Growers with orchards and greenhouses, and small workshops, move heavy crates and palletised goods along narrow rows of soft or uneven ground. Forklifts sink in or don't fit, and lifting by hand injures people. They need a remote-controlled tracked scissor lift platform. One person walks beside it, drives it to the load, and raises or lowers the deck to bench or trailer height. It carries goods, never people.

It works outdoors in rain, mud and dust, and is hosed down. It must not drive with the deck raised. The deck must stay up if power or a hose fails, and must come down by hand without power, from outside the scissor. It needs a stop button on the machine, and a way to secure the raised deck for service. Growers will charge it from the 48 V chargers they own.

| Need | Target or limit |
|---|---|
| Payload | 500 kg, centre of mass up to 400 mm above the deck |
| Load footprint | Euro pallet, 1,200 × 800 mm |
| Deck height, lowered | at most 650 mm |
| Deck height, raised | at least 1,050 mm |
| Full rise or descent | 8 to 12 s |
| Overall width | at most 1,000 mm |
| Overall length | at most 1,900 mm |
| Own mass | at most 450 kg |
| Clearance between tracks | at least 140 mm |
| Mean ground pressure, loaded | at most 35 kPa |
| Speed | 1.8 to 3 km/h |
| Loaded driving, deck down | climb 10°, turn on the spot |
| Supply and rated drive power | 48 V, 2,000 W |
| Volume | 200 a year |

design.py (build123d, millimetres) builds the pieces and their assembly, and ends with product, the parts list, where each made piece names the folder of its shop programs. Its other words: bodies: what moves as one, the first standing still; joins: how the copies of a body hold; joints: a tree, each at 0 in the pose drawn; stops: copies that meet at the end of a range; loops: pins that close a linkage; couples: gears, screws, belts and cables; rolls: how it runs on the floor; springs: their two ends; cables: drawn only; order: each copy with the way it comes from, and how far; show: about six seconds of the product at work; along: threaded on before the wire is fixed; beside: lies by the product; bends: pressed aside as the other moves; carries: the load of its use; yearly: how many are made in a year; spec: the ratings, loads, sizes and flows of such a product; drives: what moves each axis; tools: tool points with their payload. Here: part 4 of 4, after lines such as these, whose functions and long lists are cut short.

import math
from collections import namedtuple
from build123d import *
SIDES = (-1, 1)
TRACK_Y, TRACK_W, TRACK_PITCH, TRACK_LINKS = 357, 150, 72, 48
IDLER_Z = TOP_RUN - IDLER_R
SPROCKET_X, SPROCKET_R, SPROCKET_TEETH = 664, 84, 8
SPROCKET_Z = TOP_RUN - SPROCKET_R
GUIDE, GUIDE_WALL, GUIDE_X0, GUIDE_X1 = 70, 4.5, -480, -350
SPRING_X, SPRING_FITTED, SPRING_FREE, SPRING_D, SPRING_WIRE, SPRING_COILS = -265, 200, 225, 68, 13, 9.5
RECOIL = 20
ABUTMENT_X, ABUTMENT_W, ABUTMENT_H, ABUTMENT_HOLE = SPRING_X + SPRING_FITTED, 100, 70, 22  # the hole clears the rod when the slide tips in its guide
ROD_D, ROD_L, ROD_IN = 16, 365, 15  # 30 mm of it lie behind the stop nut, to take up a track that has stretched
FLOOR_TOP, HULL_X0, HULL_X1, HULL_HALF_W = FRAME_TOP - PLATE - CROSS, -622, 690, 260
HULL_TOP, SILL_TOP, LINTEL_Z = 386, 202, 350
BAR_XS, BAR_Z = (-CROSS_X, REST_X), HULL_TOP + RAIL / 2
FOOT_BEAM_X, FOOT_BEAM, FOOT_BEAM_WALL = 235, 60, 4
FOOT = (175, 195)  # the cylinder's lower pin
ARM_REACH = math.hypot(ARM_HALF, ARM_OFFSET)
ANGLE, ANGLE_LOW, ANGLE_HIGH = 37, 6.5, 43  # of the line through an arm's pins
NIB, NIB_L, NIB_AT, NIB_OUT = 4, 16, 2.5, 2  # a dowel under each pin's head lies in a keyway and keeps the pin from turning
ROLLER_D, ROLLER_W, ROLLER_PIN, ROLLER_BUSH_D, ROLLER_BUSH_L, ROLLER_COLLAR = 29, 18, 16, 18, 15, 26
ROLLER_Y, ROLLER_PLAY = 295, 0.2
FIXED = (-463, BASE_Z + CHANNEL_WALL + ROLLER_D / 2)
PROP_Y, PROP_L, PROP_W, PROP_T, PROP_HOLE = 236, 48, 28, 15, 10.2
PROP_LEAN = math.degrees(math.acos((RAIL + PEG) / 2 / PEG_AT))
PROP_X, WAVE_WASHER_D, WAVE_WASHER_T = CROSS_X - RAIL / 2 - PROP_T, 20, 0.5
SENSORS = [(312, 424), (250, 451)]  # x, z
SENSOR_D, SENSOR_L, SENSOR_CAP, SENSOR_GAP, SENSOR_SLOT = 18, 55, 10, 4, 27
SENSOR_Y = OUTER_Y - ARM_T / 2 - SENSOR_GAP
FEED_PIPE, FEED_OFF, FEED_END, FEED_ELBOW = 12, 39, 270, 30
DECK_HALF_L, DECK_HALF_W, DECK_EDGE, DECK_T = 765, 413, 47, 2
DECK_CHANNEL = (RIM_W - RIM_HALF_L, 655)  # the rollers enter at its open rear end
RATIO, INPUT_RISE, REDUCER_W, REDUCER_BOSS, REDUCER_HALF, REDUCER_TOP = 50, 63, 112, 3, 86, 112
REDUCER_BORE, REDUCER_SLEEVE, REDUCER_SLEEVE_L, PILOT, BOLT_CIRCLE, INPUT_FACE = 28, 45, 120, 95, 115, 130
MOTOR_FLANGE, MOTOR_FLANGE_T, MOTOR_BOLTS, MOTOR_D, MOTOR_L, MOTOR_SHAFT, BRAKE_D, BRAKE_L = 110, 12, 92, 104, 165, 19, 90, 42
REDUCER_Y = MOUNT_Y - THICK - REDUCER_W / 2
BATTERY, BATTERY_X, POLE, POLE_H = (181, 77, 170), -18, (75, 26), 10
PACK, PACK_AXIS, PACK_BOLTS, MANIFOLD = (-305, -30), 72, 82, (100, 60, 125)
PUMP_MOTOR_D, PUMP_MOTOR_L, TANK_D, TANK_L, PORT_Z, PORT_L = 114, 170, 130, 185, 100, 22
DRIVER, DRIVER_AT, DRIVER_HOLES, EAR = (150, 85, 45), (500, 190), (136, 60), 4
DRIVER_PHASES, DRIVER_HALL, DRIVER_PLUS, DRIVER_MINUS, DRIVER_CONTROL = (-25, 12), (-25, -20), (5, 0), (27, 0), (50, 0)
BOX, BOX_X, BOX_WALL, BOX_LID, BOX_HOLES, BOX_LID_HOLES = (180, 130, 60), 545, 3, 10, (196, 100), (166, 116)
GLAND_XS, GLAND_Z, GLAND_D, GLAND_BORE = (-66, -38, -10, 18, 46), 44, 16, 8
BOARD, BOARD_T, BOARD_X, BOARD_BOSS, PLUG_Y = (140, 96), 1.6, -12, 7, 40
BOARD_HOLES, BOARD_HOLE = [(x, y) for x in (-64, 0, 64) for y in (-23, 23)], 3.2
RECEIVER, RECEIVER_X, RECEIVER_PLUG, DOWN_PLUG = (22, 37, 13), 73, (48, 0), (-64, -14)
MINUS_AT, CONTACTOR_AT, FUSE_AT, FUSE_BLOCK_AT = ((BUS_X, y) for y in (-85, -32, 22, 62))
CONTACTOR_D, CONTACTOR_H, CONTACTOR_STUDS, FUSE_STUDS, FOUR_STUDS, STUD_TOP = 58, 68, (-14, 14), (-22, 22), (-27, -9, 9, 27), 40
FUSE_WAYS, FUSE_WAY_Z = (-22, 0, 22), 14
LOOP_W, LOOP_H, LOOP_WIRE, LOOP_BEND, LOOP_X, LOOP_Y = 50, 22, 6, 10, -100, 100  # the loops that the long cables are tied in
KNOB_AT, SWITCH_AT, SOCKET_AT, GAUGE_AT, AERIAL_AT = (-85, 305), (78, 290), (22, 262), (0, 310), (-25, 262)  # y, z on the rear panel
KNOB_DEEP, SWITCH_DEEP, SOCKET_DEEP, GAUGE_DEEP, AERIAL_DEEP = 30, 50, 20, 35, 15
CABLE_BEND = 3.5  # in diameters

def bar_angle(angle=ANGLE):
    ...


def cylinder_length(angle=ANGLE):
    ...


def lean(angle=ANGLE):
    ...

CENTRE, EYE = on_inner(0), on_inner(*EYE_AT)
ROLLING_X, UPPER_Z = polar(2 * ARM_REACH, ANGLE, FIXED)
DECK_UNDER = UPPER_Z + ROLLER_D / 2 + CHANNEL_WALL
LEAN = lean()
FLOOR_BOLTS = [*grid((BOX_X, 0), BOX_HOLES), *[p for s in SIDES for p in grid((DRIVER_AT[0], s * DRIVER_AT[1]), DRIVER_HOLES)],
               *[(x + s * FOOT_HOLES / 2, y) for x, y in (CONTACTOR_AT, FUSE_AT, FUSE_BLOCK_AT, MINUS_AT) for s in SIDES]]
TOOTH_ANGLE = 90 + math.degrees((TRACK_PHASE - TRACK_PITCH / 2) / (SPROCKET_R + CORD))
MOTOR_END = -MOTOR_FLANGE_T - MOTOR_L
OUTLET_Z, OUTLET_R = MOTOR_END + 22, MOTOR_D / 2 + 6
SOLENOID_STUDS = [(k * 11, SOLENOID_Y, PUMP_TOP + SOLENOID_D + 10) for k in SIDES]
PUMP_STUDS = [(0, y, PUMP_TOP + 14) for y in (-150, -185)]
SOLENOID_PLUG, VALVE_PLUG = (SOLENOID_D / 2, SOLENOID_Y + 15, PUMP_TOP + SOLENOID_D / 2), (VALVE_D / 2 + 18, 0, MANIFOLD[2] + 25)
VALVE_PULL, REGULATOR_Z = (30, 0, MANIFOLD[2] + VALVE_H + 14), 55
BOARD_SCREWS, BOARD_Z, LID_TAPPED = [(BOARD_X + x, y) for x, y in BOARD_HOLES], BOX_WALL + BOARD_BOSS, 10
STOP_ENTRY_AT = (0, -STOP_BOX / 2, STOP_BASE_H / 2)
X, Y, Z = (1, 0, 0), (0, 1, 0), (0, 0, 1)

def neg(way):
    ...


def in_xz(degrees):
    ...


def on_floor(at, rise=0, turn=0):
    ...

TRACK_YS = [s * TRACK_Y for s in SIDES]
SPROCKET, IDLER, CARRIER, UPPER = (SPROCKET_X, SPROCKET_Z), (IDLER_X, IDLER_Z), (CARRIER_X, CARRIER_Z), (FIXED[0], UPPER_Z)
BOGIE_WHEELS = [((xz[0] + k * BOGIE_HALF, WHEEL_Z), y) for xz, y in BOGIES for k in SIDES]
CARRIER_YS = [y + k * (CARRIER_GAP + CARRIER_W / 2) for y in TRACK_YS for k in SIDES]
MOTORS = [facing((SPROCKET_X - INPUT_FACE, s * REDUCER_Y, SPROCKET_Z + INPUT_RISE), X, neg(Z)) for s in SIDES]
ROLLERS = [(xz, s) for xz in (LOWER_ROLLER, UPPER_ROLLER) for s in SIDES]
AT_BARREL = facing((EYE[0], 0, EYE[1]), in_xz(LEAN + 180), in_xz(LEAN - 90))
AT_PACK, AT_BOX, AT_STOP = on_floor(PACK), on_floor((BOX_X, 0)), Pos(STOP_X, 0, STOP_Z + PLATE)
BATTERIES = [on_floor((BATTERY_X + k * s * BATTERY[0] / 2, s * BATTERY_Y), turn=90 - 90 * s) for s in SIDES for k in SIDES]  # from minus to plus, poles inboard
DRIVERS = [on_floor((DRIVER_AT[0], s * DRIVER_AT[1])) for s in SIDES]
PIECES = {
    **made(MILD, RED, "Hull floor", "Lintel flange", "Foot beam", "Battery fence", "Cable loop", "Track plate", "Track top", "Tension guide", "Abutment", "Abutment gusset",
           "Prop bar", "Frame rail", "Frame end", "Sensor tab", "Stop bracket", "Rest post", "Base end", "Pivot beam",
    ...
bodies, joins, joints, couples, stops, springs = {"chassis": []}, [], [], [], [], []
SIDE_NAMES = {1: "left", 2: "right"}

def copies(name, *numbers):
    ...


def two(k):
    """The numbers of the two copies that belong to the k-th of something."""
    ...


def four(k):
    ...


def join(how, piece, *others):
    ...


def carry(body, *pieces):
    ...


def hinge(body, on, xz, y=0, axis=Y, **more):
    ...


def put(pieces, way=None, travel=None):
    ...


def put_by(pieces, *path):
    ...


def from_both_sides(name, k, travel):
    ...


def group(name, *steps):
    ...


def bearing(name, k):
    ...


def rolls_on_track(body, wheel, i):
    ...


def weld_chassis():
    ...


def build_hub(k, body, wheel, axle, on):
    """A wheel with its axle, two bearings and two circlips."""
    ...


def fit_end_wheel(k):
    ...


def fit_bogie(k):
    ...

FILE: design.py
def fit_carrier(i):
    join("press", f"Carrier post-{i}", f"Carrier axle-{i}")
    steps = [put(f"Carrier post-{i}"), put(f"Carrier axle-{i}", Y, 100), *from_both_sides("Carrier spacer", i, 50)]
    rollers = []
    for k, way in zip(two(i), SIDES):
        body, roller, rings = f"carrier roller {k}", f"Carrier roller-{k}", copies("Carrier bearing outer ring", *two(k))
        carry(body, roller, *rings)
        join("press", roller, *rings)
        hinge(body, "chassis", CARRIER, CARRIER_YS[k - 1])
        rolls_on_track(body, roller, i)
        first, second = [put(bearing("Carrier", n), (0, end, 0), 20) for n, end in zip(two(k), SIDES)]
        rollers.append(group(body, put(roller), first, put(f"Carrier spacer-{k + 4}", Y, 30), second))
        steps.append(put(f"@{body}", (0, way, 0), 50))
    return [*rollers, group(f"carrier {i}", *steps, *from_both_sides("Carrier bolt", i, 25)), put(f"@carrier {i}", (0, SIDES[i - 1], 0), 200),
            put(copies("Post bolt", *two(i)), neg(Z), 160)]


def fit_tensioner(i):
    side, y, cheeks = SIDE_NAMES[i], TRACK_YS[i - 1], copies("Fork cheek", *two(i))
    body, bridge, slide, plug, rod = f"{side} tensioner", f"Fork bridge-{i}", f"Fork slide-{i}", f"Slide plug-{i}", f"Tension rod-{i}"
    nuts, seat, sleeve = [f"Jam nut-{i}", f"Jam nut-{i + 2}", f"Spring nut-{i}"], f"Spring seat-{i}", f"Stop sleeve-{i}"
    carry(body, *cheeks, bridge, slide, plug, rod, *nuts, seat, sleeve, f"Stop washer-{i}", f"Stop nut-{i}", *copies("Wheel bolt", *two(i + 8)))
    join("weld", bridge, *cheeks, slide)
    join("weld", slide, plug)
    join("weld", seat, sleeve)
    # The slide is the recoil. The nuts on the rod also set the idler up to 30 further out, or 45 further in to change the track
    joints.append({"name": body, "type": "slide", "on": "chassis", "moves": body, "at": [GUIDE_X0, y, IDLER_Z], "axis": list(X), "range": [0, RECOIL]})
    stops.extend([{"joint": body, "at": 0, "between": [f"Stop washer-{i}", f"Abutment-{i}"]}, {"joint": body, "at": RECOIL, "between": [sleeve, f"Abutment-{i}"]}])
    springs.append({"copy": f"Recoil spring-{i}", "from": [body, [SPRING_X, y, IDLER_Z]], "to": ["chassis", [ABUTMENT_X, y, IDLER_Z]]})
    return [build_hub(12 + i, f"{side} idler", f"Idler-{i}", f"Idler axle-{i}", body),
            group(f"{side} seat", put(seat), put(sleeve, X, 20)),
            group(body, put(bridge), put(cheeks, neg(X), 30), put(slide, X, 30), put(plug, X, 30), put(rod, X, 40), *[put(p, X, ROD_L) for p in nuts],
                  put(f"@{side} seat", X, ROD_L), put(f"@{side} idler", neg(X), 200), *from_both_sides("Wheel bolt", i + 8, 30)),
            put(f"Recoil spring-{i}", Z, 200), put(f"@{body}", neg(X), 750), put(f"Stop washer-{i}", X, 70), put(f"Stop nut-{i}", X, 70)]


def fit_drive(i):
    side, s = SIDE_NAMES[i], SIDES[i - 1]
    body, rotor, out, inward = f"{side} track", f"{side} rotor", (0, s, 0), (0, -s, 0)
    housing, shaft, clips, key_way = f"Axle housing-{i}", f"Drive shaft-{i}", copies("Housing circlip", i, i + 2), in_xz(TOOTH_ANGLE)
    keys = [f"Drive key-{i}", *copies("Sprocket key", i, i + 2)]
    carry(body, shaft, *[f"{name}-{i}" for name in ("Sprocket", "Reducer output", "Shaft washer", "Sprocket bolt")], *keys, *copies("Drive bearing inner ring", i, i + 2))
    carry(rotor, f"Motor rotor-{i}", f"Motor key-{i}", f"Reducer input-{i}")
    join("press", shaft, *copies("Drive bearing inner ring", i, i + 2))
    join("press", housing, f"Shaft seal-{i}", *copies("Drive bearing outer ring", i, i + 2))
    join("snap", housing, *clips)
    hinge(body, "chassis", SPROCKET, s * TRACK_Y)
    hinge(rotor, "chassis", (SPROCKET_X - INPUT_FACE, SPROCKET_Z + INPUT_RISE), s * REDUCER_Y, X)
    couples.append({"follows": rotor, "drive": body, "ratio": RATIO, "between": [f"Reducer input-{i}", f"Reducer output-{i}"], "unit": True})
    return [group(f"{side} motor", put([f"Motor {name}-{i}" for name in ("case", "rotor", "brake")]), put(f"Motor key-{i}", neg(Z), 70)),
            group(f"{side} shaft", put(shaft), put(bearing("Drive", i), inward, 150), put(bearing("Drive", i + 2), out, 100), put(keys[:2], key_way, 40), put(keys[2], neg(key_way), 40)),
            group(f"{side} drive", put(housing), put(clips[0], inward, 20), put(f"@{side} shaft", out, 240), put(clips[1], out, 80), put(f"Shaft seal-{i}", out, 80),
                  put(f"Drive plate-{i}", inward, 140), put([f"Reducer {name}-{i}" for name in ("housing", "output", "input")], inward, 140), put(copies("Housing screw", *four(i)), out, 130),
                  put(f"@{side} motor", neg(X), 60), put(copies("Motor screw", *four(i)), neg(X), 240)),
            put(f"@{side} drive", X, 450), put(copies("Drive bolt", *four(i)), out, 180), put(f"Sprocket-{i}", out, 140), put(f"Shaft washer-{i}", out, 60), put(f"Sprocket bolt-{i}", out, 70)]


def fit_electrics():
    join("glue", "Control box-1", "Receiver-1")  # with foam tape
    steps = []
    for i, s in enumerate(SIDES, 1):
        rear, front = copies("Battery", *two(i))[::-s]
        join("glue", f"Battery strap-{i}", f"Battery pad-{i}")
        join("glue", f"Hull side-{i}", f"Battery cushion-{i}")
        steps += [put(f"Battery cushion-{i}", (0, -s, 0), 20), put_by(rear, (-BATTERY[0], 0, 0), (0, 0, 320)), put(front, Z, 320),
                  group(f"strap {i}", put(f"Battery strap-{i}"), put(f"Battery pad-{i}", neg(Z), 200)),
                  put_by(f"@strap {i}", (0, 0, 16), (0, -s * 120, 0), (-100, 0, 0), (0, 0, 320))]
    glands = [put(copies("Cable gland", *numbers), way, 20) for numbers, way in ((range(1, 6), neg(Y)), (range(6, 11), Y), ([11], neg(X)), ([12], X))]
    return [*steps, put(copies("Strap bolt", 1, 2, 3, 4), Z, 320), put(copies("Strap nut", 1, 2, 3, 4), neg(Z), 30),
            put(["Pump manifold-1", "Pump motor-1", "Pump solenoid-1", "Lowering valve-1", "Flow regulator-1", "Oil tank-1"], Z, 320), put(copies("Pack bolt", 1, 2), neg(Z), 30),
            group("control box", put("Control box-1"), *glands, put_by("Receiver-1", (0, 0, 15), (-10, 0, 0), (0, 0, 60)), put("Control board-1", Z, 70), put(copies("Board screw", *range(1, len(BOARD_HOLES) + 1)), Z, 70),
                  put("Control box lid-1", Z, 20), put(copies("Lid screw", 1, 2, 3, 4), Z, 25)),
            put("@control box", Z, 320), put([*copies("Motor driver", 1, 2), "Contactor-1", "Main fuse-1", "Fuse block-1", "Minus bar-1"], Z, 320),
            *[put(copies(name, *range(1, len(FLOOR_BOLTS) + 1)), way, 320) for name, way in (("Floor screw", Z), ("Floor nut", neg(Z)))],
            put("Fuse hood-1", Z, 320), put(copies("Hood screw", 1, 2), Z, 320),
            put("Stop button box-1", Z, 100), put("Stop button gland-1", neg(Y), 20), put(copies("Stop button screw", 1, 2), Z, 60), put(copies("Stop button nut", 1, 2), neg(Z), 20),
            put([f"Stop button {name}-1" for name in ("lid", "body", "head", "contacts")], Z, 60),
            put(["Main switch-1", "Charge gauge-1", "Charging socket-1", "Lowering knob-1"], X, 220), put(copies("Switch screw", 1, 2), X, 110), put(copies("Switch nut", 1, 2), neg(X), 12),
            put(["Charge gauge nut-1", "Charging socket nut-1", "Lowering knob nut-1"], neg(X), 45), put("Charging socket cap-1", X, 110),
            put("Aerial socket-1", neg(X), 25), put("Aerial nut-1", X, 110), put("Aerial-1", X, 110),
            put(copies("Limit switch", 1, 2), neg(Y), 40), put(copies("Limit switch nut", 1, 3), neg(Y), 40), put(copies("Limit switch nut", 2, 4), Y, 22)]


def fit_prop(i):
    s, body, prop, peg = SIDES[i - 1], f"{SIDE_NAMES[i]} prop", f"Service prop-{i}", f"Prop peg-{i}"
    carry(body, prop, peg)
    join("press", prop, peg)
    swing = round(2 * PROP_LEAN, 1)
    joints.append({"name": body, "type": "hinge", "on": "chassis", "moves": body, "at": [PROP_X, s * PROP_Y, BAR_Z], "axis": [-s, 0, 0], "range": [0, swing],
                   "after": {"lift": HIGHEST}, "holds_by": [f"Prop washer-{i}", prop]})
    stops.extend({"joint": body, "at": at, "between": [peg, "Prop bar-1"]} for at in (0, swing))
    return [group(body, put(prop), put(peg, X, 30)), put(f"@{body}", Z, 100), put(f"Prop bolt-{i}", X, 70),
            *[put_by(f"Prop {name}-{i}", (-25, 0, 0), (0, -s * 40, 0), (0, 0, 900)) for name in ("washer", "nut")]]


def build_roller(k, on):
    (xz, s), body = ROLLERS[k - 1], f"scissor roller {k}"
    carry(body, f"Scissor roller-{k}", f"Roller bush-{k}")
    carry(on, f"Roller circlip-{k}")
    join("press", f"Scissor roller-{k}", f"Roller bush-{k}")
    join("snap", f"Roller circlip-{k}", f"Lower roller pin-{k}" if k < 3 else f"Upper roller pin-{k - 2}")
    hinge(body, on, xz, s * ROLLER_Y)
    return group(body, put(f"Scissor roller-{k}"), put(f"Roller bush-{k}", Y, 25))


def build_pin(pin, k, body, angle=0):
    """A pin with its nib, which is pressed in at the bench."""
    carry(body, pin, f"Pin nib-{k}")
    join("press", pin, f"Pin nib-{k}")
    return group(f"pin {k}", put(pin), put(f"Pin nib-{k}", in_xz(angle), NIB_L + 5))


def fit_scissor():
    inner, outer, welded = "inner arms", "outer arms", ["Lifting tube-1", "Tie tube-1"]
    hinge(inner, "chassis", FIXED, axis=neg(Y), range=[ANGLE_LOW - ANGLE, ANGLE_HIGH - ANGLE])
    hinge(outer, inner, CENTRE, range=[2 * (ANGLE_LOW - ANGLE), 2 * (ANGLE_HIGH - ANGLE)])
    carry(inner, *copies("Inner arm", 1, 2), *welded, *copies("Lifting lug", 1, 2), *copies("Brace", 1, 2), *copies("Arm bush", 1, 2, 3, 4), *copies("Upper roller pin", 1, 2), "Cylinder circlip-2")
    carry(outer, *copies("Outer arm", 1, 2), *copies("Arm bush", 5, 6), *copies("Lower roller pin", 1, 2), "Centre rod-1", *copies("Spring pin", 1, 2))
    join("weld", "Lifting tube-1", *copies("Lifting lug", 1, 2), *copies("Brace", 1, 2))
    steps = [build_roller(k, on) for k, on in enumerate((outer, outer, inner, inner), 1)]
    frame, pins = [put("Inner arm-1"), put(welded, Y, 30), put("Inner arm-2", Y, 30), put(copies("Lifting lug", 1, 2), in_xz(bar_angle() + 47), 80), put(copies("Brace", 1, 2), in_xz(bar_angle() + 90), 80)], []
    for i, s in enumerate(SIDES, 1):
        out = (0, s, 0)
        join("weld", f"Inner arm-{i}", *welded, f"Brace-{i}", f"Upper roller pin-{i}")
        join("press", f"Inner arm-{i}", *copies("Arm bush", i, i + 2))
        join("weld", f"Outer arm-{i}", f"Lower roller pin-{i}")
        join("press", f"Outer arm-{i}", f"Arm bush-{i + 4}")
        stops.append({"joint": "lift", "at": LOWEST, "between": [f"Outer arm-{i}", f"Rest post-{i}"]})
        join("press", f"Spring pin-{i}", f"Centre pin-{i}", "Centre rod-1")
        frame += [put(f"Upper roller pin-{i}", out, 20), put(copies("Arm bush", i, i + 2), out, 70), put(f"@scissor roller {i + 2}", out, 40), put(f"Roller circlip-{i + 2}", out, 20)]
        steps += [group(f"outer arm {i}", put(f"Outer arm-{i}"), put(f"Lower roller pin-{i}", out, 20), put(f"Arm bush-{i + 4}", out, 60), put(f"@scissor roller {i}", out, 40), put(f"Roller circlip-{i}", out, 20)),
                  put_by(f"@outer arm {i}", (0, -s * 40, 0), (0, 0, 100))]
        pins += [build_pin(f"Pivot pin-{i}", i, "chassis"), put(f"@pin {i}", neg(out), 45), put_by(f"Pivot circlip-{i}", (0, s * 6, 0), (0, 0, 60))]
    return [*steps, group(inner, *frame), put(f"@{inner}", Z, 750), *pins]


def fit_cylinder():
    carry("cylinder rod", "Cylinder rod-1")
    carry("cylinder barrel", "Cylinder barrel-1", "Cylinder pipe-1")
    swing = [LEAN - lean(angle) for angle in (ANGLE_LOW, *range(math.ceil(ANGLE_LOW), ANGLE_HIGH + 1))]
    hinge("cylinder rod", "chassis", FOOT, range=[math.floor(min(swing)), math.ceil(max(swing))])
    joints.append({"name": "lift", "type": "slide", "on": "cylinder rod", "moves": "cylinder barrel", "at": [EYE[0], 0, EYE[1]], "axis": list(in_xz(LEAN)), "range": [LOWEST, HIGHEST]})
    for k in (1, 2):
        join("snap", f"Cylinder circlip-{k}", f"Cylinder pin-{k}")
    swung_in = {**put(["Cylinder barrel-1", "Cylinder pipe-1", "Cylinder rod-1"], in_xz(LEAN - 7), 1100), "turn": {"at": [FOOT[0], 0, FOOT[1]], "axis": list(Y), "angle": 7}}
    return [swung_in, build_pin("Cylinder pin-1", 5, "chassis"), build_pin("Cylinder pin-2", 6, "inner arms", bar_angle()),
            *[put_by(f"@pin {k}", (0, -110, 0), (10, 0, 0), (0, 0, 900)) for k in (5, 6)], put_by(copies("Cylinder circlip", 1, 2), (0, 60, 0), (10, 0, 0), (0, 0, 900)),
            put("Centre rod-1", Z, 400), *[build_pin(f"Centre pin-{i}", i + 6, "outer arms", -bar_angle()) for i in (1, 2)],
            put("@pin 7", neg(Y), 200), put("@pin 8", Y, 200), put(copies("Spring pin", 1, 2), in_xz(-bar_angle()), 30)]


def fit_deck():
    rims, channels = copies("Rim side", 1, 2) + copies("Rim end", 1, 2), copies("Deck channel", 1, 2)
    beams, stringers = ["Pivot beam-2", "Joist-1"], ["Front stringer-1", "Middle stringer-1", "Rear stringer-1"]
    lugs, outriggers = copies("Pivot lug", 5, 6, 7, 8), copies("Outrigger", *four(1), *four(2))
    carry("deck", "Deck pan-1", *rims, *channels, *beams, *stringers, *lugs, *outriggers, *copies("Pivot circlip", 3, 4))
    hinge("deck", "outer arms", UPPER, axis=neg(Y), range=[ANGLE_LOW - ANGLE, ANGLE_HIGH - ANGLE])
    join("weld", "Deck pan-1", *rims, *channels, *beams, *stringers)
    join("weld", "Pivot beam-2", *lugs)
    for stringer_copy, ends in zip(stringers, zip([rims[2], *beams], [*beams, rims[3]])):
        join("weld", stringer_copy, *ends)
    pins = []
    for i, s in enumerate(SIDES, 1):
        join("weld", rims[i - 1], *rims[2:], *copies("Outrigger", *four(i)))
        join("weld", channels[i - 1], rims[2], *beams, *copies("Outrigger", *four(i)))
        pins += [build_pin(f"Pivot pin-{i + 2}", i + 2, "deck"), put_by(f"@pin {i + 2}", (0, -s * 50, 0), (0, 0, -120), (-400, 0, 0)),
                 put_by(f"Pivot circlip-{i + 2}", (0, s * 6, 0), (80, 0, 0), (0, -s * 12, 0), (0, 0, -60))]
    for k in range(1, 5):
        join("snap", f"Pivot circlip-{k}", f"Pivot pin-{k}")
    return [group("deck", put("Deck pan-1"), *[put(pieces, neg(Z), 60) for pieces in (rims[:2], rims[2:], channels, beams + outriggers, stringers, lugs)]),
            put_by("@deck", (ROLLING_X - DECK_CHANNEL[1] - ROLLER_D, 0, 0), (0, 0, 100)), *pins]


LOWEST, HIGHEST = (round(cylinder_length(angle) - cylinder_length(), 1) for angle in (ANGLE_LOW, ANGLE_HIGH))
RADIO = ["Transmitter case-1", "Transmitter aerial-1", "Transmitter screen-1", "Transmitter keypad-1", *copies("Transmitter shoulder", 1, 2), *copies("Transmitter stick", 1, 2), *copies("Transmitter toggle", 1, 2, 3, 4)]
order = weld_chassis() + fit_electrics()
for i in (1, 2):
    order += fit_drive(i) + fit_carrier(i) + fit_tensioner(i)
for k in range(1, 5):
    order += fit_end_wheel(k) + fit_bogie(k)
order += [{"put": copies("Track", 1, 2), "in_place": "wound"}]  # an endless belt, levered over the wheels while the idler is drawn in
order += [*fit_scissor(), *fit_cylinder(), *fit_prop(1), *fit_prop(2), *fit_deck(), put(RADIO, Z, 1300), put("Prop rod-1", Z, 1300)]


# ================================================================ Cables
# diameters: 10 mm2, 3 x 6 mm2, multi-core, the stop button's rubber cord, the receiver's lead, the aerial's lead, the pull cable, DN6
POWER, PHASES, LEAD_D, CORD_D, WIRE, COAX, BOWDEN, HOSE = 7, 12, 5, 6.5, 3, 4, 6, 13
LANE_Y = 112  # the lanes beside the control box


def point(place, at):
    return tuple((place * Pos(at)).position)


def cable(d, colour, *corners, bend=CABLE_BEND):
    """A cable in the hull, in straight runs with a bend at each corner."""
    points = [Vector(c) for c in corners]
    ways = [(b - a).normalized() for a, b in zip(points, points[1:])]
    through = [(points[0], ways[0])]
    for corner, before, after in zip(points[1:], ways, ways[1:]):
        reach = bend * d * math.tan(math.radians(before.get_angle(after)) / 2)
        through += [(corner - before * reach, before), (corner + after * reach, after)]
    through.append((points[-1], ways[-1]))
    return {"d": d, "finish": f"{colour} plastic", "through": [["chassis", [round(v, 2) for v in at], [round(v, 3) for v in way]] for at, way in through]}


def moved(at, x=None, y=None, z=None):
    return tuple(old if new is None else new for old, new in zip(at, (x, y, z)))


def rising(at, z):
    return [at, moved(at, z=z)]


def falling(at, z):
    return [moved(at, z=z), at]


def from_board(k, s, lane=LANE_Y):
    """From the k-th plug on one side of the board, out through its gland."""
    plug = point(AT_BOX, (GLAND_XS[k], s * PLUG_Y, BOARD_Z + BOARD_T))
    return [*rising(plug, FLOOR_TOP + GLAND_Z), moved(plug, y=s * lane, z=FLOOR_TOP + GLAND_Z)]

def into_driver(i, terminal, z=None, y=LANE_Y):
    at = point(DRIVERS[i], (*terminal, DRIVER[2] + 9))
    return [moved(at, y=SIDES[i] * y, z=z), at]


def through_loops(s, off=0):
    """Forward over the foot beam and along the floor."""
    y, high, low = s * (LOOP_Y + off), FLOOR_TOP + FOOT_BEAM + 8, FLOOR_TOP + 8
    return [(FOOT_BEAM_X + 22, y, high), (FOOT_BEAM_X - 45, y, high), (FOOT_BEAM_X - 135, y, low), (LOOP_X - 40, y, low)]


def from_block(at, z):
    return [at, *rising(moved(at, y=at[1] + 22), z)]


def behind_panel(at, deep, z=0, run=40):
    end = (HULL_X1 - deep, at[0], at[1] + z)
    return [moved(end, x=end[0] - run), end]


MINUS_POLES, PLUS_POLES = ([point(at, (k * POLE[0], -POLE[1], BATTERY[2] + POLE_H - 2)) for at in BATTERIES] for k in SIDES)
FUSE_IN, FUSE_OUT = (point(on_floor(FUSE_AT), (x, 0, STUD_TOP)) for x in FUSE_STUDS)
CONTACTOR_OUT, CONTACTOR_IN = (point(on_floor(CONTACTOR_AT), (0, y, CONTACTOR_H + 16)) for y in CONTACTOR_STUDS)
CONTACTOR_COIL = point(on_floor(CONTACTOR_AT), (CONTACTOR_D / 2, 0, CONTACTOR_H - 8))
MINUS = [point(on_floor(MINUS_AT), (x, 0, STUD_TOP)) for x in FOUR_STUDS]
BLOCK_MINUS, BLOCK_BUS, BLOCK_SWITCHED, BLOCK_BATTERY = (point(on_floor(FUSE_BLOCK_AT), (x, 0, STUD_TOP)) for x in FOUR_STUDS)
BLOCK_GAUGE, BLOCK_SOCKET, BLOCK_BOARD = (point(on_floor(FUSE_BLOCK_AT), (x, 15, FUSE_WAY_Z)) for x in FUSE_WAYS)
SOLENOID_OUT, SOLENOID_IN = (point(AT_PACK, at) for at in SOLENOID_STUDS)
PUMP_PLUS, PUMP_MINUS = (point(AT_PACK, at) for at in PUMP_STUDS)
SOLENOID_COIL, VALVE_COIL, PUMP_PORT = (point(AT_PACK, at) for at in (SOLENOID_PLUG, VALVE_PLUG, (MANIFOLD[0] / 2 + PORT_L, 0, PORT_Z)))
TOP_SWITCH, DOWN_SWITCH = ((x, SENSOR_Y - SENSOR_L, z) for x, z in SENSORS)
RECEIVER_TOP, STOP_CONTACTS = point(AT_BOX, (RECEIVER_X, 0, BOX_WALL + RECEIVER[2])), point(AT_STOP, moved(STOP_ENTRY_AT, y=-10))
PULL = point(AT_PACK, VALVE_PULL)

# 48 V power rail: four 12 V batteries in series, 80 A fuse, main switch and contactor, in 10 mm2 cable. It feeds both drivers
#   (25 A rated, 50 A peak each) and, through the start solenoid, the pump motor (28 A). The minus bar takes all returns.
# Every thin cable on the batteries starts at the fuse block: 10 A to the charging socket, ahead of the main switch; behind the
#   switch, 5 A to the board and 1 A to the gauge. Each returns by the block's minus stud. The board's third core comes through 2 A
#   from the drivers' bus: the board charges their capacitors by it before the contactor closes, and sees a contact that has welded.
# 48 V control rail, 3 A: from the board, through the stop button, to the coils of the contactor (0.2 A), both brakes (0.4 A each),
#   the start solenoid (0.5 A) and the lowering valve (0.4 A). Each coil has a two-core cable to a transistor on the board.
#   The stop button drops the contactor, applies the brakes and leaves the valve shut; so does the transmitter's stop switch, or a lost signal.
# 5 V rail, 0.3 A: the board's converter, for its controller, the receiver (six-core lead) and both limit switches (three-core cables).
#   The top switch stops the pump. The drivers are enabled only while the other reports the deck down.
# Each driver takes speed, direction and enable from the board (four cores), feeds its motor (three cores of 6 mm2) and reads its
#   Hall sensors (five cores). The last two lines are the lowering valve's pull cable and the hose. Lugs, terminal boots, plugs and ties are not drawn
cables = [
    *[cable(POWER, "red", PLUS_POLES[k], MINUS_POLES[k + 1]) for k in range(3)],
    cable(POWER, "red", PLUS_POLES[3], moved(PLUS_POLES[3], y=110), (245, FUSE_IN[1], 255), *falling(FUSE_IN, 255)),
    cable(POWER, "black", MINUS_POLES[0], moved(MINUS_POLES[0], y=-135), (250, MINUS[0][1], 262), *falling(MINUS[0], 262)),
    cable(POWER, "red", *rising(FUSE_OUT, 262), (400, 30, 262), (450, SWITCH_AT[0], 299), *behind_panel(SWITCH_AT, SWITCH_DEEP, z=9)),
    cable(POWER, "red", CONTACTOR_IN, (380, -10, 266), (480, SWITCH_AT[0], 281), *behind_panel(SWITCH_AT, SWITCH_DEEP, z=-9)),
    cable(POWER, "red", CONTACTOR_OUT, (430, -74, 255), *into_driver(0, DRIVER_PLUS, 255)),
    cable(POWER, "red", CONTACTOR_OUT, (430, -46, 250), *into_driver(1, DRIVER_PLUS, 252)),
    cable(POWER, "black", *rising(MINUS[2], 266), (480, -85, 266), *into_driver(0, DRIVER_MINUS, 266)),
    cable(POWER, "black", *rising(MINUS[3], 242), (440, -80, 242), (500, -50, 252), *into_driver(1, DRIVER_MINUS, 256)),
    cable(POWER, "red", CONTACTOR_OUT, (290, -58, 248), *through_loops(-1, -16), (-235, -90, 380), *falling(SOLENOID_IN, 380)),
    cable(POWER, "red", *rising(SOLENOID_OUT, 380), *falling(PUMP_PLUS, 380)),
    cable(POWER, "black", MINUS[1], (300, -100, 236), *through_loops(-1)[1:], (-225, -150, 360), *falling(PUMP_MINUS, 360)),
    cable(POWER, "red", FUSE_OUT, BLOCK_BATTERY),
    cable(POWER, "red", CONTACTOR_IN, BLOCK_SWITCHED),
    cable(POWER, "red", CONTACTOR_OUT, (308, -20, 252), BLOCK_BUS),
    cable(POWER, "black", MINUS[0], (280, -65, 212), (280, 45, 212), BLOCK_MINUS),
    *[cable(d, "black", *rising(point(MOTORS[i], (OUTLET_R, terminal[1], OUTLET_Z)), FLOOR_TOP + DRIVER[2] + 8), point(DRIVERS[i], (*terminal, DRIVER[2] + 8)))
      for i in (0, 1) for d, terminal in ((PHASES, DRIVER_PHASES), (LEAD_D, DRIVER_HALL))],
    cable(LEAD_D, "grey", *from_board(0, -1), (440, -118, 236), *through_loops(-1, 18), (-205, -112, 240), moved(SOLENOID_COIL, x=-240), SOLENOID_COIL),
    cable(LEAD_D, "grey", *from_board(0, 1), (440, 118, 236), *through_loops(1, 18), moved(VALVE_COIL, x=-215), VALVE_COIL),
    cable(LEAD_D, "grey", *from_board(1, -1), (485, -102, 234), (440, -95, 228), moved(CONTACTOR_COIL, x=400), CONTACTOR_COIL),
    cable(LEAD_D, "grey", *from_board(1, 1), (485, 104, 242), (420, 99, 226), *from_block(BLOCK_BOARD, 226)[::-1]),
    *[cable(LEAD_D, "grey", *from_board(2, s, 135), (480, s * 135, 220), (430, s * 135, 250), (brake[0], s * 135, 250), *falling(brake, 250))
      for i, s in enumerate(SIDES) for brake in [point(MOTORS[i], (BRAKE_D / 2, 0, MOTOR_END - BRAKE_L / 2))]],
    *[cable(LEAD_D, "grey", *from_board(3, s), *into_driver(i, DRIVER_CONTROL, y=135)) for i, s in enumerate(SIDES)],
    cable(CORD_D, "black", *from_board(4, -1), moved(from_board(4, -1)[-1], z=360), (780, -100, 360), moved(STOP_CONTACTS, y=-85), STOP_CONTACTS),
    cable(LEAD_D, "grey", *from_board(4, 1), moved(from_board(4, 1)[-1], z=380), (TOP_SWITCH[0], LANE_Y, 380), moved(TOP_SWITCH, y=160), TOP_SWITCH),
    cable(LEAD_D, "grey", *rising(point(AT_BOX, (*DOWN_PLUG, BOARD_Z + BOARD_T)), FLOOR_TOP + GLAND_Z), *rising((412, DOWN_PLUG[1], FLOOR_TOP + GLAND_Z), 380),
          (DOWN_SWITCH[0], 90, 380), moved(DOWN_SWITCH, y=160), DOWN_SWITCH),
    cable(WIRE, "grey", *rising(moved(RECEIVER_TOP, y=-10), 205), *falling(point(AT_BOX, (*RECEIVER_PLUG, BOARD_Z + BOARD_T)), 205)),
    cable(COAX, "black", *rising(RECEIVER_TOP, FLOOR_TOP + GLAND_Z), (680, 0, FLOOR_TOP + GLAND_Z), (672, -40, 230), (620, -55, 252), *behind_panel(AERIAL_AT, AERIAL_DEEP, run=45)),
    cable(LEAD_D, "grey", *from_block(BLOCK_SOCKET, 245), (420, 99, 245), (480, 100, 268), (560, 60, 268), *behind_panel(SOCKET_AT, SOCKET_DEEP, run=60)),
    cable(LEAD_D, "grey", *from_block(BLOCK_GAUGE, 264), (390, 99, 264), (420, 90, 320), (520, 0, GAUGE_AT[1]), *behind_panel(GAUGE_AT, GAUGE_DEEP)),
    cable(BOWDEN, "black", PULL, moved(PULL, x=-200), (-50, KNOB_AT[0], HULL_TOP - 4), (470, KNOB_AT[0], HULL_TOP - 4), *behind_panel(KNOB_AT, KNOB_DEEP, run=70), bend=15),
    {"d": HOSE, "finish": "black rubber", "through": [["cylinder barrel", list(point(AT_BARREL, (-FEED_ELBOW, FEED_OFF, FEED_END))), list(in_xz(LEAN + 90))],
                                                       ["chassis", [-130, -40, 255], [-1, 0, -0.2]], ["chassis", list(PUMP_PORT), list(neg(X))]]},
]

#   Pump and flow regulator both pass 3 l/min, so the deck rises and sinks in 10 s.
PAYLOAD, THRUST = 4900, 19600  # newtons

product = {
    "name": "Radio-controlled tracked scissor lift carrier",
    "yearly": 200,
    "pieces": PIECES,
    "bodies": bodies,
    "joins": joins,
    "joints": joints,
    "stops": stops,
    "couples": couples,
    "springs": springs,
    "loops": [{"between": ["cylinder barrel", "inner arms"], "at": [EYE[0], 0, EYE[1]], "axis": list(Y)},
              *[{"between": ["chassis" if k < 3 else "deck", f"scissor roller {k}"], "type": "slot", "at": [xz[0], s * ROLLER_Y, xz[1]], "axis": list(Y), "along": list(X)}
                for k, (xz, s) in enumerate(ROLLERS, 1)]],
    "bends": [[f"Track-{1 if y < 0 else 2}", f"Road wheel-{k}"] for k, (xz, y) in enumerate(BOGIE_WHEELS, 5)],
    "drives": [*[{"joint": f"{side} track", "by": [f"Motor case-{i}", f"Motor rotor-{i}"], "rated": 144, "peak": 288, "speed": 360, "brake": True} for i, side in SIDE_NAMES.items()],
               {"joint": "lift", "by": ["Cylinder rod-1", "Cylinder barrel-1"], "rated": THRUST, "peak": 23500, "speed": 25, "brake": True}],  # its brake is the pack's check valve
    "tools": [{"on": "Deck pan-1", "at": [0, 0, DECK_UNDER + DECK_T], "payload_kg": 500}],
    "carries": [{"on": ["Deck pan-1"], "newtons": PAYLOAD}],
    "rolls": {"along": list(X), "wheels": []},  # no wheel touches the floor: it runs on its tracks
    "beside": [*RADIO, "Prop rod-1"],
    "cables": cables,
    "order": order,
    "show": [{"move": {"lift": LOWEST}, "seconds": 1.5},
             {"move": {"roll": -TRACK_PITCH * SPROCKET_TEETH, "left track": -360, "right track": -360}, "seconds": 2},
             {"move": {"lift": HIGHEST}, "seconds": 2},
             {"move": {"lift": 0}, "seconds": 0.8}],
    "spec": {"grams": 330000,
             "volts": 48, "watts": 2000,  # both track motors; the pump runs while it stands
             "work": [{"drive": "lift", "by": "fluid", "out": "inner arms", "travel": ANGLE_HIGH - ANGLE_LOW, "newtons": round(PAYLOAD * 2 * ARM_REACH), "rated": THRUST}]},
}
